Our customers are joiners on site and owners of small workshops who must straighten boards but have no room for a floor-standing machine.
We want a corded benchtop electric planer that can also be lifted off the bench and used in the hand.

1. Volume: 30,000 a year. It sells in the middle of the market, so cost matters, but not ahead of safety.
2. Cut at least 100 mm wide in one pass, from zero to 3 mm deep, in steps of 0.2 mm or finer.
3. Take boards wider than the table in several passes, and cut rebates 6 mm deep.
4. Cutting speed of at least 40 m/s.
5. Mains 220 V, 50 Hz, at least 1,100 W input, double insulated, two-pin plug. The cord must hold against a 100 N pull.
6. Table at least 270 mm long and no more than 220 mm above the bench. The base screws down within 400 x 220 mm.
7. No more than 7 kg complete. Changing between bench and hand use needs no tools. Set down on its sole, it must not rest on its knives.
8. Without yielding or tipping, carry 200 N down anywhere on the table, 60 N along the feed and 100 N sideways at the fence.
9. Fence square to the table within 0.5 degrees, adjustable by at least 80 mm.
10. A guard that covers the whole cutter when no wood is there, closes by itself and opens under 10 N or less.
11. Chips leave through an outlet for a 35 mm hose.
12. We have press, welding, paint, machining, heat-treatment, die-casting and moulding shops. Outside firms supply forgings, extrusions, rubber, sintered parts, plating, springs, motors and electrical parts.

# The design

**What the wood and the user do to it**

1. The table sees 200 N down at its worst corner, 60 N along the feed and 100 N sideways at the fence. The drum adds its own load: at planing speed the knives try to leave it with kilonewtons.

**One planer, turned over**

2. I use a hand planer standing sole upward on a stand. The alternative is a small jointer plus a separate hand tool. That needs a second motor of about 1.5 kg, a second drum and a second housing inside 7 kg, so it loses.
3. The loop handle then hangs under the table and sets its height. The sole stands 190 mm above the bench. The handle comes down to about 10 mm, below the base's 12 mm deck, so the deck has a dish 4.5 mm deep under it.
4. The sole is 304 x 111 mm, including a 32 mm mouth.

**Where the motor goes**

5. A motor in line with the drum would add more than 120 mm beside the table and block wide boards. At 25,000 rpm it would also drive a 56 mm cutting circle at 73 m/s. I set it behind the drum, 94 mm away, with a belt.
6. Pulleys of 38 and 24 mm give 25,000 / 1.58 = 15,800 rpm and 46 m/s. The belt runs at 31 m/s, so 1,300 W is a pull of about 41 N, shared by four ribs. The belt holds its tension by its own stretch, so one die-cast bracket carries both belt-side bearings and fixes their spacing.

**Keeping the knives in the drum**

7. Each knife, with its setting plate and clamp plate, weighs about 67 + 37 + 41 g at 16.5, 19 and 22 mm from the axis. At 1,655 rad/s that is 7.4 kN outward, or 1.85 kN for each of four M6 bolts, whose preload, still to be set, must exceed it. Along the seat, a folded heel on the setting plate hooks into a groove in the drum. The knife is held on its plate by two M4 screws in short slots; if it slipped to their end, the edge would run on a 29.15 mm radius, still inside the nearest lip at 29.4 mm.
8. The plate is screwed to the knife on a gauge, which sets the edge level with the rear shoe. The knives are O1 tool steel, which our shop can harden and grind. They will blunt sooner than high-speed steel. Spare knives come in pairs of equal weight. The finished drum is balanced dynamically in two planes, by drilling its end faces, to grade G 6.3: 6.3 mm/s / 1,655 rad/s x 900 g = 3.4 g mm, which leaves a pull of about 9 N.

**Depth without opening the mouth**

9. A front table on inclined ways at 1 in 10 would slide 35 mm to drop 3.5 mm, and the mouth would change by as much. My front shoe moves straight up and down on an 18 mm stem in a brass bush 41 mm long. With 0.04 mm of play, the lip 62 mm away can tilt 0.06 mm each way.
10. A Tr 14 x 3 screw moves it. Thirty notches in the knob give 0.1 mm each. A spring draws the shoe down onto the screw, the way the wood presses, so backlash doesn't show.

**Wood that hangs beside the table**

11. The knives are 112 mm wide and reach past the sole, so their user-side end needs a cover. A fixed cover 1 mm under the sole would stop overhanging boards at a 1 mm cut. Mine is a sprung flap: uncut wood meets its ramp and swings it 14.5 degrees, to 7 mm under the sole.

**Guard and fence**

12. The guard swings 85 degrees about a post at the infeed side, and a torsion spring closes it. The post lifts out of its socket with the whole guard after one wing screw is loosened.
13. The fence is a pressed plate on a bent 7.94 mm rod that slides through the nose under another wing screw.

**Standing on the bench, resting on the floor**

14. Four pressed steel legs on a pressed base leave the knob, handle and chip outlet free. A solid pedestal would enclose them. Four wing screws release the planer.
15. For hand use, a sprung foot stands 9 mm out of the rear sole. Resting on the nose and this foot, 275 mm apart, the planer holds its knives 3.3 mm clear at zero depth and 1.1 mm at 3.5 mm. The work folds the foot flat.

**How the pieces are made**

- Housing halves and handle cover: moulded in flame-retardant PA6-GF30, with even walls, draft and cored bosses. Two spigots locate the halves, one in a round seat and one in a slot, so unequal shrinkage doesn't stop them closing. The near bearing seats are bored afterwards.
- Covers, flap, foot, guard and cord clamp: moulded PA6-GF30. Knob and front handle: ABS. Trigger and wing knobs: PA6. Grips and cord sleeve: TPE.
- Shoes, bearing bracket and tail bracket: die-cast A380, with draft and ribbed backs. Soles are milled and bearing seats bored.
- Drum and clamp plates: sawn from 6061-T6 extrusion and machined. Pulleys and shaft are turned.
- Base, legs, setting plates and fence plate: pressed DC01, with holes clear of the bends. Each leg's side flanges are MIG-welded to those of its foot.
- Wing studs, depth screw and guard post: cold headed. Guard key: sintered. Springs: coiled.

**Bought parts**

- Universal motor with brush holders, four ball bearings, ribbed belt, 10 A switch with lock-off, capacitor, and cord with plug.
- Screws, nuts, threaded inserts, O-rings, retaining rings and the knob's spring plunger.

**Order of assembly**

1. Press the shaft into the drum, clamp in the gauged knives, press on the bearings and balance the drum.
2. Screw the motor into the near housing. Put bush, ring, screw and spring on the front shoe.
3. Lay switch, trigger, cord and front shoe in the far housing, close it with the near one, then fit the handle cover and front handle.
4. Insert the drum, slide the bearing bracket over both bearings and screw it down. Fit pulleys, belt and belt cover.
5. Fit the side cover with its flap, then the outlet plug, rear shoe with foot and tail bracket, and depth knob.
6. Bolt the legs to the base, hang the planer between them, then add fence and guard.

**Check against the brief**

The model that follows doesn't have the changes yet that the fence, the guard's edge, the base's deck and the switch need, named below. Release waits for all of them and for the open tests.

- Volume and price: the processes suit 30,000 a year; not costed, which must be done before release.
- Width and depth: met, 112 mm and 0 to 3.5 mm in 0.1 mm steps. The dial passes one turn at 3 mm, so its first ticks are read twice.
- Wide boards and 6 mm rebates: met, with 7 mm at the flap and at the user-side wing knobs. The wings reach 12 mm from their screws; at 17.5 mm the rear knob, upright, would stand 1.5 mm under the sole and catch the wood. All six knobs are alike, and the grip of their short wings is to be tested. The guard's post stands beside the infeed table, so boards can overhang on the user's side only. With the guard in place the limit is about 220 mm, in two passes with the board turned end for end; above 160 mm the fence must come off.
- Cutting speed: 46 m/s at 25,000 rpm. For 40 m/s the motor must keep 21,600 rpm under load, which is to be tested.
- Electrical: 1,300 W, met. Insulation and the 100 N cord pull: to be tested. The switch locks on and would restart the drum after a power cut, so it needs a no-volt release.
- Table and base: met, 304 mm long, 190 mm high, base 336 x 180 mm.
- Mass: met, specified at 6.3 kg. The pieces sum to 6.1 kg, and the cord adds about 0.2 kg. That leaves 0.7 kg for the changes.
- Change without tools: met, with wing screws throughout. Knives clear when set down: met, by 1.1 mm at worst.
- 200 N down: met by calculation at the stem and legs; the base's thin deck and the plastic housing between them are to be tested. At the front lip's corner the stem sees 200 x 83 mm / 533 mm3 = 31 MPa, and A380 yields at about 160. Under a load at the nose, one front leg takes up to 200 x 291 / 251 = 232 N; even pressed on one face, its narrowest 25 mm2 sees 4 x 232 / 25 = 37 MPa of 140. Every point of the sole lies inside the base, so it doesn't tip.
- 60 N along the feed: met, 15 N x 159 mm / 46 mm3 = 52 MPa, of DC01's 140, at a leg's foot, even without its welds.
- 100 N sideways at the fence: met by calculation at the legs; the base's thin deck, which takes the same moment from their feet, must be stiffened there, then tested. With half going each way, 6,840 N mm / (140 MPa x 0.385 mm2) = 127 mm of deck would have to share it, beside a foot 18 mm wide. The fence stands ahead of the front legs, so these take 100 x 286 / 251 = 114 N. If one leg took it all, pushed by the housing's lower edge 120 mm above the deck, its welded corner would see 114 N x 120 mm / 111 mm3 = 123 MPa, and DC01 yields at 140 or more. Without the welds a bare strip 11 x 2.28 mm would be left at the foot bend, and I estimate that it would yield at 50 to 70 N. The bench screws keep the stand from tipping, with 100 x 212 / 168 = 126 N on two of them. The wing screw's grip on the sliding rod, and the fence plate's strength at its weld, are still to be worked out and tested.
- Fence: travel met, 124 mm with the rod filling its clamping length. Squareness: to be tested at rest, missed under load. Fully out, 100 N at the fence's top edge would lean it about 1.7 degrees, 1.3 from the rod and 0.4 from the plate. A 12 mm rod cuts its share to 1.3 x (7.94 / 12)^4 = 0.25 degrees, for 0.1 kg, a wider sleeve and a longer nose, as it must sit 2 mm farther forward to clear the stem's bush as now. The plate must be stiffened too, until rod, plate, play in the sleeve and the error at rest stay within 0.5 degrees together, which is to be tested. The face is only 74 mm long and lies wholly on the infeed side, so it must be lengthened past the knives.
- Guard: covers the cutter, met. Opening force not yet shown. A full-width board meets the guard 11 mm from the post, where a spring of 1.4 mm wire would ask 129 N mm / 11 mm = 12 N. Mine is of 1.3 mm wire and brings 129 x (1.3 / 1.4)^4 = 96 N mm over its 85 degrees, so 8.7 N without preload. The 10 N leave 14 N mm for that; that it still closes the guard from every position is to be tested, and if it doesn't, the spring needs more coils. Beside a narrow board, up to about 43 mm of knife stays bare, and with the fence slid fully in, up to 76 mm on the user's side of it. The guard's edge must close on the board at the knives, its shape, swing, post and spring to be worked out together, again for 10 N or less. The fence must carry a plate over the knives behind it, held off them by the rear shoe, as the fence can turn on its round rod.
- Hose: met, 35 mm outlet.
- Also open: the wall round the depth thread is only 2 mm, to be tested with the knob forced against its stop.

design.py (build123d, millimetres) builds the pieces and their assembly, and ends with product, the parts list, where each made piece names the folder of its shop programs. Part 1 of 3:

FILE: design.py
"""A corded 110 mm hand planer, sole upward in its bench stand, with fence and swing guard."""
from functools import cache
from math import acos, atan2, cos, degrees, dist, radians, sin, sqrt, tan

from build123d import *


# Places are (x, height) in the side view; an outline lists its corners as (x, height, radius).
# Pieces that are moulded across the tool are built in that view, with z out of the middle plane.
NEAR, FAR = Rot(90, 0, 0), Rot(-90, 0, 0)
CUT, KEEP = Mode.SUBTRACT, Mode.INTERSECT
WALL, DRAFT = 2.5, 1

# Shoes and depth control
SOLE, SHOE_T, SHOE_HALF, SHOE_PLATE = 190, 9, 55.5, 4
NOSE_X, FRONT_LIP, REAR_LIP, TAIL_X = -146, -65, -33, 148
MAX_DEPTH, DEPTH, PAST_ZERO = 3.5, 1.5, 0.3
REAR_SEAT = SOLE - SHOE_T
FRONT_SEAT = REAR_SEAT - MAX_DEPTH - 0.4
GROOVES = [(-26, 1), (0, 1.5), (26, 2)]  # chamfering grooves: place, depth
SHOE_SCREW_Y, SHOE_SCREW_X, TAIL_SCREW_X, SHOE_SINK = 42, (-9, 107), 135, 4.7
STEM_X, STEM_D, STEM_PLAY, STEM_L, STEM_TAP, STEM_BORE, STEM_MOUTH = -127, 18, 0.04, 59, 27, 32, (14.5, 3.5)
RING_BORE, RING_T, CLIP_BORE, CLIP_T, RING_END = 17, 1.2, 8, 1, 2  # for a ring DIN 471 18 x 1.2 and a clip DIN 6799 8
PEG_X, PEG_D, PEG_L = -92, 10, 30
RING_GROOVES = [(STEM_X, STEM_L, RING_BORE, RING_T + 0.1), (PEG_X, PEG_L, CLIP_BORE, CLIP_T + 0.1)]  # place, length, root, width
KNOB_SEAT, PEDESTAL_R, PEDESTAL_T, GUIDE_T = 118, 24, 4, 6
BUSH_D, BUSH_NECK, BUSH_FOOT, BUSH_SHOULDER, BUSH_TOP = 22, 20.5, 136, 174.5, 177
GUIDE_Z = SOLE + PAST_ZERO - STEM_L + RING_END + RING_T
KNOB_R, KNOB_H, KNOB_CAP_H, KNOB_RIBS = 33, 25, 15, 30
DEPTH_COLLAR, DEPTH_STOP, DEPTH_JOURNAL = KNOB_SEAT + PEDESTAL_T + 2.5, SOLE - MAX_DEPTH - STEM_L, PEDESTAL_T + 2.2
DEPTH_THREAD, KNOB_KNURL, KNOB_BORE = (14, 3, 22), 18, 9  # Tr 14 x 3
DEPTH_STEPS = [(17, DEPTH_STOP - DEPTH_COLLAR), (20, 2.5), (10, DEPTH_JOURNAL), (KNOB_BORE + 0.04, KNOB_KNURL)]  # stop, collar, journal, knurl
TURN_PER_MM, CLICKS = 360 / DEPTH_THREAD[1], 30  # 0.1 mm a click and a tick
KNOB_FACE, SPRING_FOOT = KNOB_SEAT + PEDESTAL_T - DEPTH_JOURNAL, SOLE - DEPTH - PEG_L + RING_END + CLIP_T
DETENT_R, DETENT_D, DETENT_BALL, DETENT_NOTCH, DETENT_SEAT = 18, 5, 4, 2.2, KNOB_FACE + 1.5

# Housing
HALF, BARREL_HALF, BODY_END = 56.5, 60, 120
DRUM, MOTOR, CHIP = (-47, 162), (43, 135), (-43, 103)
CHAMBER_R, CHIP_R, PORT_D, PORT_END = 30.5, 18, 35, HALF + 24  # the port takes a 35 mm dust hose
BARREL = [(-98, 175.5, 18), (-98, 136, 16), (49, 81.5, 70), (114, 125, 34), (114, 175.5, 30)]
COLLAR = [(-64, 130, 0), (-64, 82, 20), (-29, 82, 19), (-7, 120, 0)]
STUB, STUB_HALF, HANDLE_TOP = [(148, 122), (137, 156), (103, 156), (103, 122)], 17, 122
BODY_SCREWS = [(-77, 120), (118, 139), (-4, 128), (-105, 152), (95, 162), (-143.5, 148)]
HANDLE_SCREWS = [(-12, 84), (-3.5, 43.5), (43, 20.5), (102, 50), (145, 78)]
WELL_D, SCREW_SEAT, PILOT = 7.2, 4, 2.8
SPIGOTS, SPIGOT_D, SPIGOT_L, SPIGOT_SLOT = [BODY_SCREWS[2], BODY_SCREWS[3]], 7, 1.5, 1  # locate the halves
COVER_SCREWS = [(2, 165.5), (94, 144), (41, 103.5), (-91, 146)]
COLLAR_SCREW = (-21, 111)
BRACKET_SCREWS = [(-69.5, 133.5), (2, 170), (88, 152), (14, 108), (-87, 138)]
BRACKET_PEGS, BRACKET_PEG_D = [(-73.5, 143), (22, 173)], 4
STATOR_SCREWS = [(MOTOR[0] + s * 29, MOTOR[1]) for s in (1, -1)]
STATOR_D, STACK_HALF, TERMINAL_TURN = 70, 23, 220
BRUSH_TURNS, BRUSH_SEAT, BRUSH_SCREW, INLET_TURNS = (135, 315), 40, (25.3, -8.3), (55, 235)
BRUSH_WINDOW = [(17, 5.5, 1), (17, -5.5, 1), (21.5, -12.5, 2), (31, -12.5, 2), (33.7, -5.5), (33.7, 5.5, 1)]
INSERT_D, INSERT_L = 8, 12.7  # the hole for a heat-set insert M6

# Loop handle, front to rear: a place on its outer rim, one on its inner rim, half its width
HANDLE = [(-72, 70, -50, 130, 40), (-46, 55, -22, 122, 37), (-20, 40.5, -5, 101, 32), (5, 28, 5, 77, 26),
          (27, 18, 16, 58.5, 22), (45, 11.5, 28, 49, 19.5), (60, 10, 40, 52, 18.5), (75, 15.5, 55, 60.5, 18),
          (88, 23, 69, 69, 18), (102, 31.5, 83, 67, 17), (119, 42.5, 99, 76, 17), (137, 55, 113, 85, 17),
          (150, 68, 120, 92, 18), (154, 88, 119, 100, 18.5), (153, 108, 111, 112, 18.5), (150, 128, 100, 127, 18.5)]
HANDLE_FRONT, HANDLE_WALL, GRIP_T = -64, 3, 1.2
HANDLE_BAND = 0.6  # from the outer rim to the styling groove, as a part of the half width
GRIPS = {"palm": [(59, 23), (70, 16), (72, 4), (152, 56), (141, 68), (74, 27), (64, 26.5)],
         "finger": [(79, 74), (88, 60), (96, 55.5), (103, 56.5), (128, 72), (129, 98), (110, 119), (100, 113), (106, 96)]}
AT_TRIGGER, TRIGGER_L, TRIGGER_HALF, TRIGGER_SWING = Pos(26.5, 38.5) * Rot(0, 0, 30), 53, 7, 6.5
SWITCH, SWITCH_AT, LOCK_OFF, LOCK_ON, LOCK_PUSH = (30, 16, 16), (33, -16), (-9, -2), (9, -2), 3
CAPACITOR, CAPACITOR_AT = (18, 9, 14), (-13, 66)
AT_CORD = Plane((160, 107, 0), x_dir=(0, 0, 1), z_dir=(cos(radians(51)), sin(radians(51)), 0)).location
CORD_D, SLEEVE_L, PLUG_R = 7, 52, 18.25
AT_CLAMP, CLAMP_PITCH, CLAMP_T = Pos(124, 66) * Rot(0, 0, 125), 16, 6
GRAB_TILT, GRAB_PAD, GRAB_H, GRAB_CAP_H = 15, 1.2, 27, 9
GRAB_FLOOR, GRAB_CROWN, GRAB_NUT, GRAB_PEGS, GRAB_PEG_D, GRAB_ACCESS = 3.8, 0.3, -3.5, [(-8.5, 0), (8.5, 0)], 4, 17
GRAB_SEAT = [(12.5, GRAB_PAD), (7, GRAB_PAD + GRAB_CROWN), (0, GRAB_PAD + GRAB_CROWN)]
AT_GRAB = Pos(-49.5, 54.3) * Rot(0, 0, -GRAB_TILT) * NEAR
GRAB = [(0, 0, 26, 28), (-0.5, 6, 29, 31), (-3, 13, 43, 42), (-5, 20, 60, 54), (-6, GRAB_H, 66, 58)]  # place, height, length, width

# Side cover, rebate cover and outlet plug
COVER_H, COLLAR_H, FLAP_H = 15, 8, 12
COVER_FACE = [(-94, 171.5, 13), (-94, 143, 11), (52, 100, 50), (103.5, 129, 26), (103.5, 171.5, 25)]
VENT_FIELD = [(0, 165, 0), (0, 121, 0), (48, 105, 40), (97, 118, 0), (97, 165, 22)]
VENT_X, VENT_PITCH, VENT_W, VENT_SLANT, VENTS = 32.3, 12.4, 5.4, 59, 6
VENT_PANEL = [(32.5, 165.5), (4, 118.5), (52, 101, 42), (98, 128, 22), (98, 165.5, 22)]
VENT_FLOOR, VENT_BLIND = 6, 18.5
LABEL = [(-92, 158, 5), (-3, 129, 1), (11, 156.5, 1)]
FLAP_FRONT, FLAP_REAR = -85.5, -20
FLAP = [(FLAP_REAR, 176, 4), (-30, 189, 9), (-65, 189, 5), (FLAP_FRONT, 172)]
FLAP_PIVOT, FLAP_PIN, FLAP_HUB, FLAP_T, FLAP_GAP, FLAP_DRAFT, FLAP_SWING = (-84, 160), 5, 9, 2, 0.3, 3, 14.5
FLAP_LIP, FLAP_LOW, FLAP_STOP, AIR_RIB = -15, 167.5, 171.2, -11.5  # the lip rests under the side cover's wall
FLAP_COIL, FLAP_COIL_TURN = (1, 5.6, 1.3, 6.17, 12), 140  # wire, radius, pitch, turns, leg
PLUG_D, PLUG_TURN, PLUG_NOTCH = 34, 60, 120
PLUG_SPIGOT, PLUG_GAP, SEAL_GROOVE, DEFLECTOR_L = 31, 0.2, 2.6, 100

# Drive. Across a knife's seat, sizes run from the bolts toward the edge
CUT_R, CUT_W, DRUM_R, DRUM_L, DRUM_BORE, DRUM_TURN = 28, 112, 27, 110, 12, 73
DRUM_FLAT, DRUM_SHOULDER, DRUM_LIP = 15, -11, 19.5  # the seat gives 32 degrees of rake and 18 of clearance
KNIFE_T, KNIFE_W, KNIFE_BEVEL = 3.04, 29, 40
KNIFE_EDGE = sqrt(CUT_R**2 - DRUM_FLAT**2)
BOLT_PITCH, BOLTS, SET_SCREWS, SET_SLOT = 28, 4, [(-28, 7), (28, 7)], (6.8, 8.2)  # the slots make up for regrinding
SET_T, SET_R, SET_HEEL, SET_FRONT, SET_HOOK = 1.52, 1.2, -7.5, 17.5, 1.7
HEEL_GROOVE = (SET_HEEL + 0.03, 1.587, 2)  # front wall, width, depth
CLAMP_SEAT, CLAMP_FLOOR, CLAMP_SINK = DRUM_FLAT + KNIFE_T + SET_T, 3, 11.5
BEARINGS = {"6000": (10, 26, 8), "6201": (12, 32, 10), "608": (8, 22, 7), "6200": (10, 30, 9)}
BRACKET_SEATS = [(at, BEARINGS[name][1] + 0.01) for at, name in [(DRUM, "6201"), (MOTOR, "6200")]]  # H7: outer rings slide in
NEAR_SHOULDER, PULLEY_Y, SHAFT_END = 57.5, 67, 82
DRUM_PULLEY_D, MOTOR_PULLEY_D, PULLEY_HUB, PULLEY_L = 38, 24, 3.5, 16
SEAT_FIT = 0.008  # m5 under the bearings
ORING_CORD, ORING_GAP = 2, 1.6  # an O-ring behind each near bearing takes up the end play and stops creep
NEAR_SEATS = [(at, BEARINGS[name][1] - 0.01, NEAR_SHOULDER + BEARINGS[name][2] + ORING_GAP) for at, name in [(DRUM, "6000"), (MOTOR, "608")]]  # K7: a push fit
RIBS, RIB_PITCH, RIB_DEPTH, RIB_ROOT, RIB_ANGLE = 4, 2.34, 2, 0.5, 40  # section PJ
BELT_Z = (PULLEY_HUB + PULLEY_L) / 2
BELT_TOP, BELT_ROOM = SOLE - MAX_DEPTH - 0.5, 22.5  # clear of uncut wood at full depth; the cover's room round the drum's pulley
BELT_SIDE = [(-80, BELT_TOP, 14), (-80, 126, 8), (-22, 128, 20), (12, 94, 20), (96, 98, 36), (96, 178, 20), (-30, BELT_TOP, 200)]
BRACKET_T, BRACKET_BOSS, BELT_COVER_H = 3, 13, 29
BELT_COVER_SCREWS = [(-2, 148.5), (82, 133)]

# Parking foot and tail bracket
FOOT, FOOT_T, FOOT_W, FOOT_L, PIN_D, PIN_L = (126, 182.5), 10, 16, 16.5, 3, 28
TAIL_H = 24.5

# Stand
BASE_X, BASE, BASE_T, DECK, DECK_FOOT = 8, (336, 180, 22), 1.52, 12, (316, 158, 25)
DISH, DISH_DEPTH = (132, 68, 8), 4.5
FLANGE_HOLES, DECK_HOLES_X, DECK_HOLES_Y = (312, 156), (-143, 105), 59
LEG_W, LEG_T, LEG_R, LEG_SIDE, LEG_FOOT, FOOT_SIDE, FOOT_HOLE = 18, 2.28, 1.2, 11, 27, 7.5, 18
LEG_WEB, LEG_NOTCH = LEG_W / 2 - LEG_T - LEG_R, 8
LEGS = {"front": dict(x=-108.5, top=177, screw=168, side=122), "rear": dict(x=142, top=180, screw=171, side=160)}
FRONT_WING = (LEGS["front"]["x"], LEGS["front"]["screw"])
STUD_L, STUD_COLLAR, STUD_KNURL, WING_R, WING_H = 14, 17, 8, 12, 12  # upright, the wings stay 7 mm under the sole
STUD_THREAD, STUD_STEPS = (6, 1, STUD_L), [(9, STUD_COLLAR), (6.08, STUD_KNURL)]

# Fence and guard
ROD, ROD_D, ROD_BEND, ROD_OUT, ROD_IN, FENCE_SLIDE = (-143.5, 164), 7.938, 12, 177, 25, 111.5
ROD_SEAT, ROD_LAND = 8.5, 12  # the straight middle of the rod's sleeve, on which it is clamped
FENCE_Z, FENCE_T, FENCE_R, FENCE_ARM, FENCE_HALF, FENCE_H = 191, 1.9, 1.5, 82, 37, 21
FENCE_LIP, FENCE_END = [(12.5, 2), (36, 72)], 8
NOSE_BOSS, NOSE_NUT = -160, -157.5  # for the wing screw that clamps the fence rod
POST, POST_FOOT, POST_SEAT, POST_COLLAR, POST_NECK, POST_END = (-90, 66), 145, 176, 179, 211.6, 219.3  # heights of the post
POST_D, COLLAR_D, POST_FLATS, LUG_R, LUG_FOOT = 7.938, 18, 5.2, 7.5, POST_FOOT - 0.5
GUARD_WING, WING_FLAT, WING_FLAT_L, WING_BOSS = (POST[0], 152), 3.1, 11, 23.5  # the wing screw that holds the post
GUARD = [(0, -4, 0), (126, 2, 3), (128, 50, 3), (10, 62, 6), (-6, 0, 0)]
GUARD_TOP, HUB_R, HUB_LOW, HUB_SEAT, HUB_TOP, HUB_BORE, GUARD_SWING = 208.5, 10.5, 197.5, 200.5, 213.5, 8.1, 85
KEY_SEAT, KEY_T, KEY_R, KEY_W, KEY_HUB = GUARD_TOP + 0.5, 2.8, 8.7, 4, 5.7
COIL_R, COIL_WIRE, COILS, COIL_LEG, COIL_FOOT = 6.6, 1.3, 10 + 1 / 8, 9, POST_COLLAR + 1.7
TANG, TANG_R, TANG_HOLE = 2.3, 2.1, 1.8  # the spring's lower end is bent down into the post's collar
GUARD_COIL = (COIL_WIRE, COIL_R, (HUB_SEAT - COIL_FOOT - COIL_WIRE / 2) / COILS, COILS, COIL_LEG, TANG)  # wire, radius, pitch, turns, leg, tang
FOOT_COIL = (0.6, 2.3, 0.8, 12, 9)


# ---------------------------------------------------------------- shapes used by many pieces
def outline(corners, inset=0):
    """A polygon with a radius of its own at each corner, moved inward by inset."""
    with BuildSketch() as sketch:
        Polygon(*[c[:2] for c in corners], align=None)
        for x, y, *radius in corners:
            if any(radius):
                fillet(sketch.vertices().sort_by_distance((x, y, 0))[0], radius[0])
        if inset:
            offset(amount=-inset, kind=Kind.INTERSECTION)
    return sketch.face()


def rect(x0, y0, x1, y1, radius=0):
    return outline([(x0, y0, radius), (x1, y0, radius), (x1, y1, radius), (x0, y1, radius)])


def rounded(length, width, radius=0):
    return rect(-length / 2, -width / 2, length / 2, width / 2, radius)


def prism(face, start, end, draft=DRAFT):
    """The face drawn from one height to another, narrowing by the draft."""
    solid = Solid.extrude(face, (0, 0, abs(end - start)))
    if draft:
        solid = solid.draft(solid.faces().sort_by(Axis.Z)[1:-1], Plane.XY, draft)
    return Pos(0, 0, start) * (solid if end > start else solid.mirror(Plane.XY))


def pin(at, d, start, end, draft=0.6):
    """A round boss or hole, d across at its start and narrowing toward its end."""
    plane, length = Plane((*at, start), z_dir=(0, 0, end - start)), abs(end - start)
    if not draft:
        return Solid.make_cylinder(d / 2, length, plane)
    return Solid.make_cone(d / 2, d / 2 - length * tan(radians(draft)), length, plane)


def turned(*corners):
    """A solid of revolution about z through corners (radius, z) or (radius, z, fillet)."""
    return Solid.revolve(Plane.XZ * outline(corners), 360, Axis.Z)


def hexagon(across_flats):
    r = across_flats / sqrt(3)
    return outline([(r * cos(radians(a)), r * sin(radians(a))) for a in range(0, 360, 60)])


def slab(low, high):
    return prism(rounded(900, 900), low, high, 0)


def moulding(outside, hollow):
    with BuildPart() as piece:
        add(outside)
        add(hollow, mode=CUT)
    return piece.part


def flange(start, end, height, t, r):
    """Sheet bent up square from an edge of a flat that lies on z = 0, left of the edge."""
    way = Vector(*end) - Vector(*start)
    with BuildPart() as piece:
        with BuildSketch(Plane(start, x_dir=(way.Y, -way.X, 0), z_dir=-way)):
            add(outline([(-1, 0), (r + t, 0, r + t), (r + t, height), (r, height), (r, t, r), (-1, t)]))
        extrude(amount=-way.length)
    return piece.part


def tail_outline(front, half, back=0):
    """Plan of the rear shoe and of the bracket under it, with their crowned end."""
    return [(front, -half), (TAIL_X - back, -half), (TAIL_X - back + half / 6, 0, 4 * half), (TAIL_X - back, half), (front, half)]


# ---------------------------------------------------------------- housing
@cache
def handle_loft(inset=0):
    """One half of the loop handle, or what lies so far under its skin."""
    rows, sections, base = HANDLE[:1], [], -1 if inset else 0
    ends = [[2 * p - q for p, q in zip(*pair)] for pair in (HANDLE[:2], HANDLE[:-3:-1])]
    for four in zip([ends[0], *HANDLE], HANDLE, HANDLE[1:], [*HANDLE[2:], ends[1]]):  # a row between each two keeps the loft fair
        rows = rows + [tuple((9 * (q + r) - p - s) / 16 for p, q, r, s in zip(*four)), four[2]]
    for before, row, after in zip([rows[0], *rows], rows, [*rows[1:], rows[-1]]):
        a, b = (Vector(row[k]) + (Vector(after[k]) - Vector(before[k])).normalized().rotate(Axis.Z, turn) * inset
                for k, turn in [(slice(0, 2), 90), (slice(2, 4), -90)])
        plane = Plane(a, x_dir=b - a, z_dir=(b - a).rotate(Axis.Z, -90))
        span, w, band = (b - a).length, row[4] - inset, HANDLE_BAND * row[4] - inset
        with BuildLine(plane) as section:
            Bezier((0, base), (0.04 * w, 0.8 * w), (0.06 * w, w), (band, w))
            if not inset:
                Polyline((band, w), (band + 0.6, w - 0.4), (band + 1.2, w))  # styling groove
            Bezier((band + 1.2 * (not inset), w), (0.7 * span, w), (span - 0.05 * w, 0.75 * w), (span, base))
            Line((span, base), (0, base))
        sections.append(section.wire())
    return Solid.make_loft(sections)


def handle_ends(inset=0):
    return prism(rect(HANDLE_FRONT + inset, -20, 200, HANDLE_TOP - inset), -2, 50)


@cache
def grip(name):
    """A rubber grip, moulded over a recess in one half of the handle."""
    with BuildPart() as piece:
        add(handle_loft())
        add(prism(outline(GRIPS[name]), -2, 30, 0), mode=KEEP)
        add(handle_loft(GRIP_T), mode=CUT)
    return piece.part


def make_near_palm_grip():
    return grip("palm")


def make_near_finger_grip():
    return grip("finger")


def make_far_palm_grip():
    return grip("palm").mirror(Plane.XY)


def make_far_finger_grip():
    return grip("finger").mirror(Plane.XY)


@cache
def handle_outside(recesses=tuple(GRIPS)):
    with BuildPart() as handle:
        add(handle_loft())
        add(handle_ends(), mode=KEEP)
        for name in recesses:
            add(prism(outline(GRIPS[name]), -0.5, 30, 0) - handle_loft(GRIP_T), mode=CUT)
        add(AT_CORD * turned((0, -27), (16.5, -25), (14, -9), (12.5, -0.6, 1.5), (0, 0)))  # cord boss
        add(AT_GRAB * turned((0, -9), (13, -8.5), *GRAB_SEAT))
        add(slab(-50, 0), mode=CUT)
    return handle.part


def cradle(length, width, depth, gap, reach=45):
    """Ribs round a pocket that traps a bought part between the halves; they begin gap off the parting."""
    with BuildPart() as ribs:
        add(prism(rounded(length + 4.8, width + 4.8, 1), reach, gap, 0.6))
        add(prism(rounded(length + 0.2, width + 0.2), -1, depth / 2 + 0.1, 0.5), mode=CUT)
        add(prism(rounded(length - 2, width - 2), 0, reach + 1, 0.6), mode=CUT)
    return ribs.part


def boss(at, bore, d, start):
    """A tube from the handle's wall toward the parting."""
    return pin(at, d, start, 40, -0.6) - pin(at, bore, start - 1, 41, 0.5)


def screw_hole(at, near):
    return pin(at, 3.9, -2, SCREW_SEAT + 1, 0) if near else pin(at, PILOT + 0.1, -1, 13.5, 0.5)

@cache
def handle_hollow(near):
    with BuildPart() as room:
        add(handle_loft(HANDLE_WALL))
        add(handle_ends(HANDLE_WALL), mode=KEEP)
        add(AT_CORD * turned((0, -34), (8, -31), (9.5, -26), (12.5, -21), (11, -9), (10, -3.4), (7, -3), (7, 0.5), (0, 0.5)))
        add(slab(-50, -1), mode=CUT)
        add([pin(at, WELL_D + 3.4, 0, 40, -0.6) if near else boss(at, PILOT + 0.1, 7.4, 0) for at in HANDLE_SCREWS], mode=CUT)
        add(AT_TRIGGER * boss((0, 0), 4.3, 8.3, TRIGGER_HALF + 0.3), mode=CUT)
        add(AT_TRIGGER * Pos(SWITCH_AT) * cradle(*SWITCH, 4), mode=CUT)
        add(Pos(CAPACITOR_AT) * cradle(*CAPACITOR, 3), mode=CUT)
        with Locations(AT_GRAB * Pos(0, 0, GRAB_NUT - 3.5) * FAR):  # M8 nut
            add(prism(rounded(15, 8.5), -1, 10))
            add(cradle(13.2, 6.8, 15.4, 0), mode=CUT)
        if not near:
            clamp_screws = [(s * CLAMP_PITCH / 2, 0) for s in (1, -1)]
            add(AT_CLAMP * prism(rounded(CLAMP_PITCH - 4, 3), 25, 2.5), mode=CUT)
            add([AT_CLAMP * boss(at, 2.4, 6.4, 0) for at in clamp_screws], mode=CUT)
            add([AT_TRIGGER * Pos(SWITCH_AT) * pin(at, 6.8, 0, 21) for at in (LOCK_OFF, LOCK_ON)])
        add([screw_hole(at, near) for at in HANDLE_SCREWS])
        end = TRIGGER_L + 1.5  # the trigger rests on its slot's front, and is pulled onto the switch's cradle
        slot = [(2.9, -0.5), (end, -0.15 - end * tan(radians(TRIGGER_SWING))), (end, 26), (2.9, 26)]
        add(AT_TRIGGER * prism(outline(slot), -1, TRIGGER_HALF + 0.3, 0.6))
        add([AT_GRAB * pin((0, 0), 8.5, -18, 3, 0), *[AT_GRAB * pin(at, GRAB_PEG_D + 0.1, -2, 3, 0) for at in GRAB_PEGS]])
    return room.part


def wells(places, floor=SCREW_SEAT):
    return [pin(at, WELL_D, floor, 80, -0.6) for at in places]


def body_outline(rise=0):
    return [(NOSE_X + rise / 3, FRONT_SEAT + rise), (-156, 163, 10), (-60, 100), (-20, 125), (105, 135), (BODY_END, 156, 6),
            (BODY_END, REAR_SEAT + rise), (DRUM[0], REAR_SEAT + rise), (DRUM[0], FRONT_SEAT + rise)]


def above_seats():
    """All that lies on the shoes' side of the housing."""
    seats = [(-250, FRONT_SEAT), (DRUM[0], FRONT_SEAT), (DRUM[0], REAR_SEAT), (250, REAR_SEAT), (250, 260), (-250, 260)]
    return prism(outline(seats), 0, HALF, 0)


def upright(x, z=0):
    """In the side view: the place of something round that stands upright."""
    return Pos(x, 0, z) * FAR


def shoe_pilots():
    """Holes for the rear shoe's screws, each with a slot that cores its boss."""
    holes = [pin((0, 0), 3.4, REAR_SEAT + 1, REAR_SEAT - 12.5), prism(rect(-2, -12.2, 2, -3.8, 1), REAR_SEAT + 1, REAR_SEAT - 12)]
    return [upright(x, SHOE_SCREW_Y) * hole for x in SHOE_SCREW_X for hole in holes]


def stub(inset=0, drop=0):
    """Root of the rear handle."""
    low = HANDLE_TOP + inset - drop
    corners = [(x - inset if x > BODY_END else x, low if y == HANDLE_TOP else y - inset) for x, y in STUB]
    with BuildPart() as root:
        add(prism(outline(corners), -1 if inset else 0, STUB_HALF - inset))
        fillet(root.edges().group_by(Axis.Z)[-1].sort_by(Axis.X)[-1], 7 - inset)
    return root.part


def chamber(grow, start, end, draft):
    """Drum chamber, throat and chip passage."""
    throat = rect(CHIP[0] - 14 - grow, CHIP[1], CHIP[0] + 8 + grow, DRUM[1] - 10)
    corner = outline([(-40, 95), (-29.5, 91), (-20.5, 105, 2), (-40, 119)], -grow)
    return [pin(DRUM, 2 * (CHAMBER_R + grow), start, end, draft), prism(throat, start, end, draft),
            pin(CHIP, 2 * (CHIP_R + grow), start, end, draft), prism(corner, start, end, draft)]


@cache
def body_outside(near):
    side = BARREL_HALF if near else HALF
    grown = -side * tan(radians(DRAFT))
    with BuildPart() as body:
        add(prism(outline(body_outline(2)), 0, HALF))
        add([prism(outline(corners, grown), 0, side) for corners in (BARREL, COLLAR)])
        add(stub(drop=0 if near else 2))
        add(upright(STEM_X) * turned((0, KNOB_SEAT), (10, KNOB_SEAT), (PEDESTAL_R, KNOB_SEAT + 0.6, 2), (PEDESTAL_R, 160), (0, 160)))
        add(prism(rect(STEM_X - PEDESTAL_R - 0.8, KNOB_SEAT + 2.5, STEM_X, KNOB_SEAT + 9), 0, 0.7, 0))  # index of the dial
        add(upright(STEM_X - DETENT_R) * pin((0, 0), DETENT_D + 3, DETENT_SEAT, KNOB_SEAT + 2, 0))
        add(prism(rect(NOSE_BOSS, ROD[1] - 8.5, ROD[0], ROD[1] + 8.5, 2), 0, 9))
        add([pin(ROD, ROD_SEAT + 0.1, ROD_LAND, 80, -0.5), pin(FRONT_WING, INSERT_D, 80, HALF - INSERT_L - 1, 0)], mode=CUT)
        if near:
            add([pin(DRUM, 31, HALF - 1, 69, 1), pin(MOTOR, 28, HALF, 68.5, 1)])  # bearing bosses
            leg = LEGS["front"]["x"] + LEG_W / 2
            add(prism(rect(leg + 0.5, 168, leg + 3, FRONT_SEAT - 0.5), HALF - 1, HALF + 2, 0))  # rib beside the leg
            add(wells(BODY_SCREWS), mode=CUT)
            add([Pos(at) * prism(rounded(10.6, 10.6, 2.5), 80, STACK_HALF + 4, 0.6) for at in STATOR_SCREWS], mode=CUT)
            add([pin(at, PILOT - 0.1, side - 12, 80, -0.5) for at in [*COVER_SCREWS, COLLAR_SCREW]], mode=CUT)
        else:
            add(pin(CHIP, PORT_D + 0.3, HALF - 1, PORT_END))
            add([pin(at, BRACKET_PEG_D, HALF, HALF + 2.5) for at in BRACKET_PEGS])
            add(wells(BODY_SCREWS, 16), mode=CUT)
            add([pin(at, PILOT - 0.1, side - 12, 80, -0.5) for at in BRACKET_SCREWS], mode=CUT)
        add([slab(-50, 0), above_seats()], mode=CUT)
        add(shoe_pilots(), mode=CUT)
        if near:
            add([pin(at, SPIGOT_D, 0, -SPIGOT_L, 0) for at in SPIGOTS])
    return body.part


def lead_in(at, d, start, depth):
    """A chamfer at the mouth of a bearing's seat."""
    return pin(at, d + 2 * depth, start, start + depth + 0.5, 45)


def spigot_seats():
    """A round seat between the two shafts, and a slot that points at it, so that the halves may shrink unequally."""
    (x0, y0), (x1, y1) = SPIGOTS
    d, depth = SPIGOT_D + 0.1, SPIGOT_L + 0.2
    with BuildSketch() as slot, Locations((x1, y1)):
        SlotCenterToCenter(SPIGOT_SLOT, d, rotation=degrees(atan2(y1 - y0, x1 - x0)))
    return [pin((x0, y0), d, -1, depth, 0), prism(slot.face(), -1, depth, 0)]


@cache
def body_hollow(near):
    side = BARREL_HALF if near else HALF
    with BuildPart() as room:
        add(prism(outline(body_outline(), WALL), -1, HALF - WALL))
        add(prism(outline(BARREL, WALL - 1), -1, side - WALL))
        add(stub(WALL))
        add(upright(STEM_X) * pin((0, 0), 2 * (PEDESTAL_R - WALL), KNOB_SEAT + PEDESTAL_T, 160, 0))
        if not near:
            add([handle_hollow(near), prism(rect(121, HANDLE_TOP - 6, 141, HANDLE_TOP + 4), -1, 10)])
        add(slab(-50, -1), mode=CUT)
        # Walls, ribs and bosses
        add(chamber(3.6, 65, -2, 0.6), mode=CUT)
        add([pin(at, WELL_D + 3.4, 0, 65, -0.6) for at in BODY_SCREWS], mode=CUT)
        guide = rect(-25, 0, BUSH_D / 2 + 2, GUIDE_T)  # grips the guide bush, and stops the stem's ring
        add(Pos(STEM_X, GUIDE_Z - 0.45) * prism(guide, 60, 0, 0.5), mode=CUT)
        sleeve = rect(-170, ROD[1] - 6.9, ROD[0] + 6.9, ROD[1] + 6.9, 6.5), rect(-170, ROD[1], ROD[0] - 1.5, FRONT_SEAT)  # of the fence rod
        add([prism(face, 60, 0, 0.5) for face in sleeve], mode=CUT)
        add(pin(FRONT_WING, INSERT_D + 7, HALF - INSERT_L - 3.5, 65, -1), mode=CUT)
        add([prism(rect(x - 4, REAR_SEAT - 14, x + 4, REAR_SEAT, 1), 65, SHOE_SCREW_Y - 4.5) for x in SHOE_SCREW_X], mode=CUT)
        rib = prism(rect(STATOR_D / 2 - 0.43, -1.3, 40, 1.3), 66, -1, 0.5)  # four crush ribs in each half centre the stack
        stator_bore = pin(MOTOR, STATOR_D + 1, -1, side, 0.5) - [Pos(MOTOR) * Rot(0, 0, a) * rib for a in (20, 160, 200, 340)]
        terminals = Pos(MOTOR) * Rot(0, 0, TERMINAL_TURN) * prism(rect(30, -6.5, 42, 6.5), -1, 6.5)
        add(pin(MOTOR, STATOR_D + 5, 0, 65, -0.6) - [stator_bore, terminals], mode=CUT)
        if near:
            add([Pos(MOTOR) * Rot(0, 0, a) * prism(rect(22, -7, 36.5, 7, 2), 65, STACK_HALF, 0.6) for a in (0, 180)], mode=CUT)
            add([pin(at, 7, side - 15, 65, -1) for at in [*COVER_SCREWS, COLLAR_SCREW]], mode=CUT)
            add([pin(at, SPIGOT_D + 1, 0, -2, 0) for at in SPIGOTS], mode=CUT)
        else:
            add([pin(at, 7, side - 14, 65, -1) for at in BRACKET_SCREWS], mode=CUT)
        # Passages and seats
        add(chamber(0.6, -1, HALF + 0.5 if near else HALF - WALL, 0.6))
        add([screw_hole(at, near) for at in BODY_SCREWS])
        for x, *bore in [(STEM_X, 10.5, KNOB_SEAT - 1, KNOB_SEAT + PEDESTAL_T + 1), (STEM_X, STEM_D + 0.4, GUIDE_Z - 3, BUSH_FOOT),
                         (STEM_X, BUSH_D - 0.05, BUSH_FOOT, BUSH_SHOULDER), (STEM_X, BUSH_NECK - 0.05, BUSH_SHOULDER, REAR_SEAT),
                         (PEG_X, DEPTH_COIL[0] + 1, SPRING_FOOT, BUSH_SHOULDER), (PEG_X, PEG_D + 0.2, BUSH_SHOULDER, REAR_SEAT),
                         (STEM_X - DETENT_R, DETENT_D - 0.05, DETENT_SEAT - 1, DETENT_SEAT + 6)]:
            add(upright(x) * pin((0, 0), *bore, 0))
        add(pin(ROD, ROD_SEAT, -1, ROD_LAND, 0))
        add(prism(rect(NOSE_NUT, ROD[1] - 5.15, NOSE_NUT + 5.4, ROD[1] + 5.15), -1, 6, 0.5))  # M6 nut
        add(pin((NOSE_NUT + 8.5, ROD[1] + 5.5), 2.5, -1, 7, 0.5))  # cores the corner between nut and sleeve
        add(Pos(0, ROD[1]) * Rot(0, 90, 0) * pin((0, 0), 6.6, NOSE_BOSS - 1, ROD[0], 0))
        if near:
            add([pin(at, d - 0.6, HALF - 1, floor, 0.5) for at, d, floor in NEAR_SEATS])  # with stock for boring
            add([lead_in(at, d, HALF + 0.3, 1.5) for at, d, _ in NEAR_SEATS])
            add([pin(at, 4.5, STACK_HALF - 1, STACK_HALF + 5, 0) for at in STATOR_SCREWS])
            for face, turns in (rect(17, -7, 31, 7, 3), INLET_TURNS), (outline(BRUSH_WINDOW), BRUSH_TURNS):
                add([Pos(MOTOR) * Rot(0, 0, a) * prism(face, HALF - 1, side + 1) for a in turns])
            add(Pos(-12, 103) * FAR * pin((0, 0), 9, -6, 8, 0))  # way for the motor's leads
            add(pin(CHIP, PLUG_D + 0.39, HALF - 1, side + 1, 0.5))
        else:
            add([pin(DRUM, 2 * CHAMBER_R - 1, HALF - 5, HALF + 1, 1), stator_bore])
            fins = [Pos(CHIP[0] + s * 6.8, CHIP[1]) * prism(rounded(2.2, 40), PORT_END + 2, PORT_END - 10, 0.5) for s in (1, -1)]
            add(pin(CHIP, PORT_D - 4, HALF - WALL - 1, PORT_END + 1) - fins)  # chip outlet; the fins keep fingers from the knives
            add(spigot_seats())
    return room.part


@cache
def near_housing_forms():
    return body_outside(True), body_hollow(True)


@cache
def far_housing_forms():
    return body_outside(False) + handle_outside(), body_hollow(False)


@cache
def handle_cover_forms():
    housing = [prism(outline(corners, -1.2), -1, 45) for corners in (BARREL, COLLAR)]
    return handle_outside() - wells(HANDLE_SCREWS), handle_hollow(True) + housing


def make_near_housing():
    return moulding(*near_housing_forms()) - [pin(at, d, HALF - 1, floor, 0) for at, d, floor in NEAR_SEATS]


def make_far_housing():
    return moulding(*far_housing_forms()).mirror(Plane.XY)


def make_handle_cover():
    return moulding(*handle_cover_forms())


# ---------------------------------------------------------------- covers
def cover_body(inset=0):
    with BuildPart() as body:
        for corners, z, step in (BARREL, -bool(inset), 0), (BARREL, 4, 1.5), (COVER_FACE, COVER_H - inset, -0.6 * inset):
            with BuildSketch(Plane.XY.offset(z)):
                add(outline(corners, inset + step))
        loft(ruled=True)
        add(prism(outline(COLLAR, inset + 0.2), -bool(inset), COLLAR_H - inset, 2))
    return body.part


def vents(blind=0, wall=0):
    """Slanted strips, or the louvres behind them; within the blind radius lies the motor's bearing."""
    shift = -(wall + 0.5) / 2 / sin(radians(VENT_SLANT)) if wall else 0
    with BuildSketch() as slots:
        with Locations(*[(VENT_X + shift + k * VENT_PITCH, VENT_FIELD[0][1]) for k in range(VENTS)]):
            Rectangle(200, VENT_W + 0.75 * wall, rotation=VENT_SLANT)
        add(outline(VENT_FIELD, -wall), mode=KEEP)
        if blind:
            with Locations(MOTOR):
                Circle(blind - wall, mode=CUT)
    return slots.faces()


@cache
def side_cover_forms():
    screws = [*COVER_SCREWS, COLLAR_SCREW]
    with BuildPart() as outside:
        add(cover_body())
        add(wells(screws, 3), mode=CUT)
        add([prism(outline(field), COVER_H - 0.4, COVER_H + 1, 0) for field in (LABEL, VENT_PANEL)], mode=CUT)
        add([prism(slot, COVER_H - 0.9, COVER_H + 1, 0) for slot in vents()], mode=CUT)
        add([prism(slot, COVER_H, VENT_FLOOR) for slot in vents(VENT_BLIND)], mode=CUT)
    with BuildPart() as room:
        add([cover_body(WALL), pin(CHIP, PLUG_D + 4.4, -1, COLLAR_H - WALL)])
        add(prism(rect(FLAP_FRONT - 0.8, FLAP_PIVOT[1], FLAP_REAR + 1.8, SOLE), -1, COVER_H - WALL, FLAP_DRAFT))  # slot for the rebate cover
        add(pin(FLAP_PIVOT, FLAP_PIN, COVER_H - WALL, 0, 0.5), mode=CUT)
        cradle = pin(DRUM, 36, COVER_H, 0) & Pos(FLAP_PIVOT) * Rot(0, 0, -FLAP_SWING) * prism(rect(0, -20, 60, 4.5), COVER_H, 0)
        add(cradle - pin(DRUM, 31.6, -1, COVER_H + 1), mode=CUT)  # sits on the drum bearing's boss, below the rebate cover's swing
        add(prism(rect(AIR_RIB - 1, CHIP[1], AIR_RIB + 1, SOLE), COVER_H, 0, 0.6), mode=CUT)  # shuts the knives' end off from the motor's air
        add([pin(at, WELL_D + 3.4, 0, COVER_H, -1) for at in screws], mode=CUT)
        add([pin(at, 3.9, -1, 4, 0) for at in screws])
        add([prism(louvre, COVER_H - 2, VENT_FLOOR - 2, 0.6) for louvre in vents(VENT_BLIND, wall=2)], mode=CUT)
        for a in (PLUG_NOTCH + PLUG_TURN) % 180 + 14, PLUG_NOTCH - 17:  # the plug's lugs meet a stop, and can't turn the wrong way
            add(Pos(CHIP) * Rot(0, 0, a) * pin((PLUG_D / 2 + 1.6, 0), 2.8, COLLAR_H, 2), mode=CUT)
        add(pin(CHIP, PLUG_D + 0.4, -1, COLLAR_H + 1, 0.5))
        add(Pos(CHIP) * Rot(0, 0, PLUG_NOTCH) * prism(rounded(PLUG_D + 3.8, 7), -1, COLLAR_H + 1, 0.5))  # bayonet notches
    return outside.part, room.part


def make_side_cover():
    return moulding(*side_cover_forms())


def rebate_cover_forms():
    x, y = FLAP_PIVOT
    hidden = [(FLAP_FRONT, y), (x + 4, y - 4), (x + 20, FLAP_LOW), (FLAP_LIP, FLAP_LOW), (FLAP_LIP, FLAP_STOP), (FLAP_REAR, FLAP_STOP)]
    ramp_end = tuple(2 * a - b for a, b in zip(FLAP[-1], FLAP[-2]))
    with BuildPart() as outside:
        add([prism(outline([*FLAP, *hidden]), FLAP_GAP, FLAP_H, FLAP_DRAFT), pin(FLAP_PIVOT, FLAP_HUB + 4, FLAP_GAP, FLAP_H, FLAP_DRAFT)])
        add(pin(FLAP_PIVOT, FLAP_PIN + 0.3, FLAP_H, 0, 0.5), mode=CUT)
        arrow = [(-61, 177), (-52, 178.5), (-53.5, 180), (-40, 179), (-40, 181), (-54, 182.5), (-55, 185)]
        add(prism(outline(arrow), FLAP_H - 0.4, FLAP_H + 1, 0), mode=CUT)
    with BuildPart() as room:  # open below, to pass over the bearing's boss
        add(prism(outline([*FLAP[:-1], ramp_end, (ramp_end[0], y - 15), (FLAP_REAR, y - 15)], FLAP_T), 0, FLAP_H - FLAP_T, FLAP_DRAFT))
        fillet(room.edges().group_by(Axis.Z)[-1], FLAP_T / 2)
        add(pin(FLAP_PIVOT, FLAP_HUB, FLAP_H - FLAP_T, 0), mode=CUT)
    return outside.part, room.part


def make_rebate_cover():
    """It hides the knives' near end; uncut wood beside the cut swings it into the side cover."""
    return moulding(*rebate_cover_forms())


def make_outlet_plug():
    """Shuts the near end of the chip passage; its lugs turn in behind the cover's collar, and its O-ring keeps it there."""
    with BuildPart() as plug:
        add([pin((0, 0), PLUG_D, PLUG_GAP, COLLAR_H + 1, 1), pin((0, 0), PLUG_SPIGOT, PLUG_GAP, -6.5, 0.5)])
        add(prism(rounded(PLUG_D - 3, 13, 5), COLLAR_H, 20, 14))  # grip rib
        add([pin((0, 0), PLUG_SPIGOT - 3.4, -6.5, COLLAR_H - 1), prism(rounded(PLUG_D - 8, 9, 3), COLLAR_H - 2, 18, 14)], mode=CUT)
        with PolarLocations(PLUG_D / 2 + 0.2, 2, PLUG_TURN):
            add(prism(rounded(2.8, 6), PLUG_GAP, COLLAR_H - WALL, 0.5))
    return plug.part


def deflector_body(inset=0):
    r = PLUG_D / 2
    ramp = [(r + 3, -4), (4.5 - r, DEFLECTOR_L), (-r - 3, DEFLECTOR_L), (-r - 3, -4)]
    return pin((0, 0), PLUG_D - 2 * inset, 0, DEFLECTOR_L, 1) & NEAR * prism(outline(ramp, inset), -r - 1, r + 1, 0)


def make_chip_deflector():
    """A hollow ramp on the plug's spigot, which turns the chips toward the outlet."""
    return moulding(deflector_body(), deflector_body((PLUG_D - PLUG_SPIGOT) / 2))

@cache
def belt_cover_forms():
    floor = BRACKET_BOSS - BRACKET_T
    with BuildPart() as outside:
        add(prism(outline(BELT_SIDE), 0, BELT_COVER_H))
        fillet(outside.edges().group_by(Axis.Z)[-1], 5)
        add(wells(BELT_COVER_SCREWS, floor + 3), mode=CUT)
    with BuildPart() as room:
        add(prism(outline(BELT_SIDE, WALL), -1, BELT_COVER_H - WALL))
        fillet(room.edges().group_by(Axis.Z)[-1], 5 - WALL)
        add(Pos(DRUM) * turned((0, -1), (BELT_ROOM, -1), (BELT_ROOM - 0.5, BELT_COVER_H - WALL, 4), (0, BELT_COVER_H - WALL)))
        add([pin(at, WELL_D + 3.4, floor, BELT_COVER_H, -1) for at in BELT_COVER_SCREWS], mode=CUT)
        add([pin(at, 3.9, floor - 1, floor + 4, 0) for at in BELT_COVER_SCREWS])
        with Locations(MOTOR), GridLocations(9, 0, 6, 1):
            add(prism(rounded(4.5, 50, 2), BELT_COVER_H - WALL - 1, BELT_COVER_H + 1))
    return outside.part, room.part


def make_belt_cover():
    return moulding(*belt_cover_forms()).mirror(Plane.XY)


# ---------------------------------------------------------------- controls
def trigger_body(inset=0):
    face = [(0, -5), (TRIGGER_L, -5), (TRIGGER_L, 11, 4), (11, 11, 7), (7, 20, 2.2), (0, 20)]
    with BuildPart() as body:
        add(NEAR * prism(outline(face, inset), -10, 10, 0))
        add(prism(rect(3 + inset, inset - TRIGGER_HALF, TRIGGER_L - inset, TRIGGER_HALF - inset, 3.5 - inset), -inset, 22), mode=KEEP)
    return body.part


def axle(d, length):
    """A cylinder across the origin, along y."""
    return NEAR * Rot(0, 0, -90) * pin((0, 0), d, -length / 2, length / 2, 0)


def trigger_forms():
    with BuildPart() as outside:
        add(trigger_body())
        add([prism(rect(0, -3, 4.8, 3), 0, z, 0) for z in (2.2, -2)])  # neck
        add([axle(4, 22), axle(5.4, 2 * TRIGGER_HALF)])
    with BuildPart() as room:
        add(trigger_body(2))
        with Locations((SWITCH_AT[0], 0)):  # cross rib for the plunger and the spring
            add([prism(rounded(2, 11), 10, 0), prism(rounded(10, 2), 10, 0)], mode=CUT)
    return outside.part, room.part


def make_trigger():
    return moulding(*trigger_forms())


def make_cord_sleeve():
    bore = CORD_D / 2 + 0.1
    with BuildPart() as sleeve:
        add(FAR * turned((bore, -6), (9, -6), (9, -3.5), (6.9, -3.5), (6.9, 0.1), (9, 0.1), (7.6, 10, 30),
                         (6.4, SLEEVE_L - 3), (7.2, SLEEVE_L - 1), (7.2, SLEEVE_L), (bore, SLEEVE_L)))
    return sleeve.part


def cord_saddle():
    return Pos(0, 0, -1) * axle(CORD_D, 10)


def make_cord_clamp():
    with BuildPart() as clamp:
        add(prism(rounded(CLAMP_PITCH + 7, 7, 3), 0, CLAMP_T, 2))
        add(cord_saddle(), mode=CUT)
        with GridLocations(CLAMP_PITCH, 0, 2, 1):
            Hole(1.6)
    return clamp.part


def make_depth_knob():
    with BuildPart() as knob:
        add(turned((0, 0), (24, 0), (KNOB_R, KNOB_H - 3, 4), (KNOB_R + 0.1, KNOB_H), (0, KNOB_H)))
        with PolarLocations(KNOB_R - 4, KNOB_RIBS):
            add(prism(rounded(7, 2.6), KNOB_H - 3, 13, 3))  # grip ribs
        add(turned((0, 3), (22.5, 3), (KNOB_R - WALL, KNOB_H - 2.5), (KNOB_R - WALL, KNOB_H), (0, KNOB_H)), mode=CUT)
        for count, z in (CLICKS, 3), (CLICKS // 5, 6):  # dial ticks, every fifth long
            with PolarLocations(0, count):
                add(NEAR * prism(outline([(23.3, 0), (30, 0), (30, z), (23.3 + 0.4 * z, z)]), -0.4, 0.4, 0), mode=CUT)
        with PolarLocations(DETENT_R, CLICKS):  # notches for the detent
            Box(3, DETENT_NOTCH / sqrt(2), DETENT_NOTCH / sqrt(2), rotation=(45, 0, 0), mode=CUT)
        add(pin((0, 0), 14.4, 1, KNOB_KNURL + 5))
        add(turned((0, 0), (KNOB_BORE / 2, 0), (KNOB_BORE / 2, KNOB_KNURL + 0.5), (0, KNOB_KNURL + 3.2)), mode=CUT)  # drilled; pressed on the screw's knurl
    return knob.part


def make_knob_cap():
    lip = KNOB_R - WALL - 0.1
    with BuildPart() as cap:
        add(turned((0, KNOB_CAP_H - WALL), (lip - 7, KNOB_CAP_H - WALL, 9), (lip - 1.5, 1), (lip - 1.5, -2), (lip, -2), (lip, 0),
                   (KNOB_R, 0), (KNOB_R, 1.3), (KNOB_R - 7, KNOB_CAP_H, 12), (0, KNOB_CAP_H)))
    return cap.part


def grab_section(length, width, inset):
    return rounded(length - 2 * inset, width - 2 * inset, 0.42 * width - inset)


def grab_loft(rows):
    with BuildPart() as body:
        for x, z, length, width, inset in rows:
            with BuildSketch(Plane((x, 0, z))):
                add(grab_section(length, width, inset))
        loft()
    return body.part


def make_front_handle():
    with BuildPart() as handle:
        add(grab_loft([(*row, 0) for row in GRAB]))
        add(grab_loft([(x, z + 1.5, length, width, WALL) for x, z, length, width in GRAB]) & slab(GRAB_FLOOR, 50), mode=CUT)
        add(Pos(0, 0, -GRAB_PAD) * turned((0, GRAB_PAD), *GRAB_SEAT), mode=CUT)
        add([pin(at, GRAB_PEG_D, 1, -2.7, 0) for at in GRAB_PEGS])  # set its direction
        Hole(4.25)
    return handle.part


def make_front_handle_cap():
    length, width = GRAB[-1][2:]
    crown = lambda inset, drop: grab_loft([(0, z - drop, length, width, inset + step) for z, step in [(1.3, 0), (6, 3), (GRAB_CAP_H, 8)]])
    with BuildPart() as cap:
        add(crown(0, 0))
        add(prism(grab_section(length, width, 0), 0, 1.3, 0))
        add(prism(grab_section(length, width, WALL + 0.5), 0, -1.5, 0))  # tongue
        add(crown(WALL + 1.3, 3), mode=CUT)
        with Locations((0, 0, GRAB_CAP_H + 2)), GridLocations(11, 0, 4, 1):
            Cylinder(3.2, width, rotation=(90, 0, 0), mode=CUT)  # grip grooves
        with Locations((-GRAB[-1][0], 0)):  # way in for the screw and its washer
            Hole(GRAB_ACCESS / 2)
    return cap.part


def make_wing_knob():
    with BuildPart() as knob:
        add(pin((0, 0), 15, 0, WING_H, 3))
        wings = [(-WING_R - 2, -3, 2.5), (0, -6.5), (WING_R + 2, -3, 2.5), (WING_R + 2, 3, 2.5), (0, 6.5), (-WING_R - 2, 3, 2.5)]
        add(prism(outline([(x * WING_R / (WING_R + 2), *rest) for x, *rest in wings]), 0, WING_H - 1.5, 3))
        with PolarLocations(0, 2):
            add(prism(outline([(6.5, -2.2), (9.5, -1.4), (9.5, 1.4), (6.5, 2.2)]), 0, WING_H - 4, 2), mode=CUT)
        add([pin((0, 0), 6, 0, STUD_KNURL, 0), pin((0, 0), 7, WING_H - 2, WING_H, -10)], mode=CUT)
    return knob.part


def collar_stud(thread, steps):
    """A thread (diameter, pitch, length) below z = 0, and steps (diameter, length) above; the last is knurled for a knob."""
    with BuildPart() as stud:
        add(pin((0, 0), thread[0], 0, -thread[2], 0))
        for d, length in steps:
            with BuildSketch(stud.faces().sort_by(Axis.Z)[-1]):
                Circle(d / 2)
            extrude(amount=length)
    return stud.part


def make_wing_stud():
    return collar_stud(STUD_THREAD, STUD_STEPS)


def make_depth_screw():
    """Its collar bears the shoe on the housing; at full depth the stem lands on its shoulder, so the knob is never pulled."""
    return collar_stud(DEPTH_THREAD, DEPTH_STEPS)


def make_guide_bush():
    """Clamped between the housing's halves at both ends; the front shoe's stem slides in it."""
    bore, shoulder, top = STEM_D / 2, BUSH_SHOULDER - BUSH_FOOT, BUSH_TOP - BUSH_FOOT
    with BuildPart() as bush:
        add(turned((bore, 0), (BUSH_D / 2, 0), (BUSH_D / 2, shoulder), (BUSH_NECK / 2, shoulder), (BUSH_NECK / 2, top), (bore, top)))
    return bush.part


# ---------------------------------------------------------------- shoes (z = 0 is the sole)
def shoe_blank(plan, lip, way, stock):
    """A shoe's outside, with its lip cut back round the drum."""
    with BuildPart() as blank:
        add(prism(outline(plan), 0, -SHOE_T, 2))
        if stock:
            add(prism(outline(plan), 0, stock, 0))
        undercut = [(lip, -1.2), (lip + way * 13, -SHOE_T - 1), (lip - way * 2, -SHOE_T - 1), (lip - way * 2, -1.2)]
        add(NEAR * prism(outline(undercut[::-way]), -60, 60, 0), mode=CUT)
    return blank.part


SHOE_HOLES = [(x, s * SHOE_SCREW_Y) for x in (*SHOE_SCREW_X, TAIL_SCREW_X) for s in (-1, 1)]


def rear_shoe_casting(stock=0):
    front, back = FOOT[0] - FOOT_T / 2 - 0.1, FOOT[0] + FOOT_L + 0.7
    with BuildPart() as pockets:
        add(prism(outline(tail_outline(REAR_LIP + 11, SHOE_HALF), 3), -SHOE_T, -SHOE_PLATE, 4))
        ribs = [rect(-40, y - 1.5, front, y + 1.5) for y in (-20, 20)] + [rect(x - 1.5, -60, x + 1.5, 60) for x in (30, 70)]
        add([prism(rib, -SHOE_PLATE + 1, -SHOE_T, 4) for rib in ribs], mode=CUT)
        add([pin(at, 11, -SHOE_PLATE + 1, -SHOE_T, 4) for at in SHOE_HOLES], mode=CUT)
        add(prism(rect(front - 4, -PIN_L / 2 - 4, back + 4, PIN_L / 2 + 4, 2), -SHOE_PLATE + 1, -SHOE_T, 4), mode=CUT)
    with BuildPart() as shoe:
        add(shoe_blank(tail_outline(REAR_LIP, SHOE_HALF), REAR_LIP, 1, stock))
        add(pockets.part, mode=CUT)
        add(prism(rect(front - 0.3, -FOOT_W / 2 - 0.6, back + 0.3, FOOT_W / 2 + 0.6, 0.8), -SHOE_T, 1, 2), mode=CUT)
        add(prism(rect(FOOT[0] - 1.6, -PIN_L / 2 - 0.3, FOOT[0] + 1.6, PIN_L / 2 + 0.3), -SHOE_T, 0.1 + PIN_D - SHOE_T, 2), mode=CUT)
    return shoe.part


def make_rear_shoe():
    with BuildPart() as shoe:
        add(rear_shoe_casting())
        with Locations(*SHOE_HOLES):
            CounterSinkHole(2.25, SHOE_SINK, counter_sink_angle=90)
    return shoe.part


def front_shoe_casting(stock=0):
    plan = [(FRONT_LIP, -SHOE_HALF), (FRONT_LIP, SHOE_HALF), (NOSE_X, SHOE_HALF), (NOSE_X - 5, 0, 400), (NOSE_X, -SHOE_HALF)]
    with BuildPart() as pockets:
        add(prism(rect(NOSE_X + 3, 3 - SHOE_HALF, FRONT_LIP - 14, SHOE_HALF - 3, 2), -SHOE_T, -SHOE_PLATE, 4))
        ribs = [rect(-160, y - 2, -60, y + 2) for y, _ in GROOVES] + [rect(STEM_X - 1.5, -60, STEM_X + 1.5, 60)]
        add([prism(rib, -SHOE_PLATE + 1, -SHOE_T, 4) for rib in ribs], mode=CUT)
        add([pin((x, 0), d + 3, -SHOE_PLATE + 1, -SHOE_T, 4) for x, d in [(STEM_X, STEM_D), (PEG_X, PEG_D)]], mode=CUT)
    with BuildPart() as shoe:
        add(shoe_blank(plan, FRONT_LIP, -1, stock))
        add(pockets.part, mode=CUT)
        for x, d, length in (STEM_X, STEM_D - STEM_PLAY, STEM_L), (PEG_X, PEG_D, PEG_L):
            add(pin((x, 0), d + stock / 2, -length - stock, -SHOE_T, -1 if stock else 0))
        add([pin((STEM_X, 0), 10.8, -STEM_L - 1, -3.5, 1), pin((PEG_X, 0), 5.6, -PEG_L - 1, -5, 1.3)], mode=CUT)  # cored
    return shoe.part
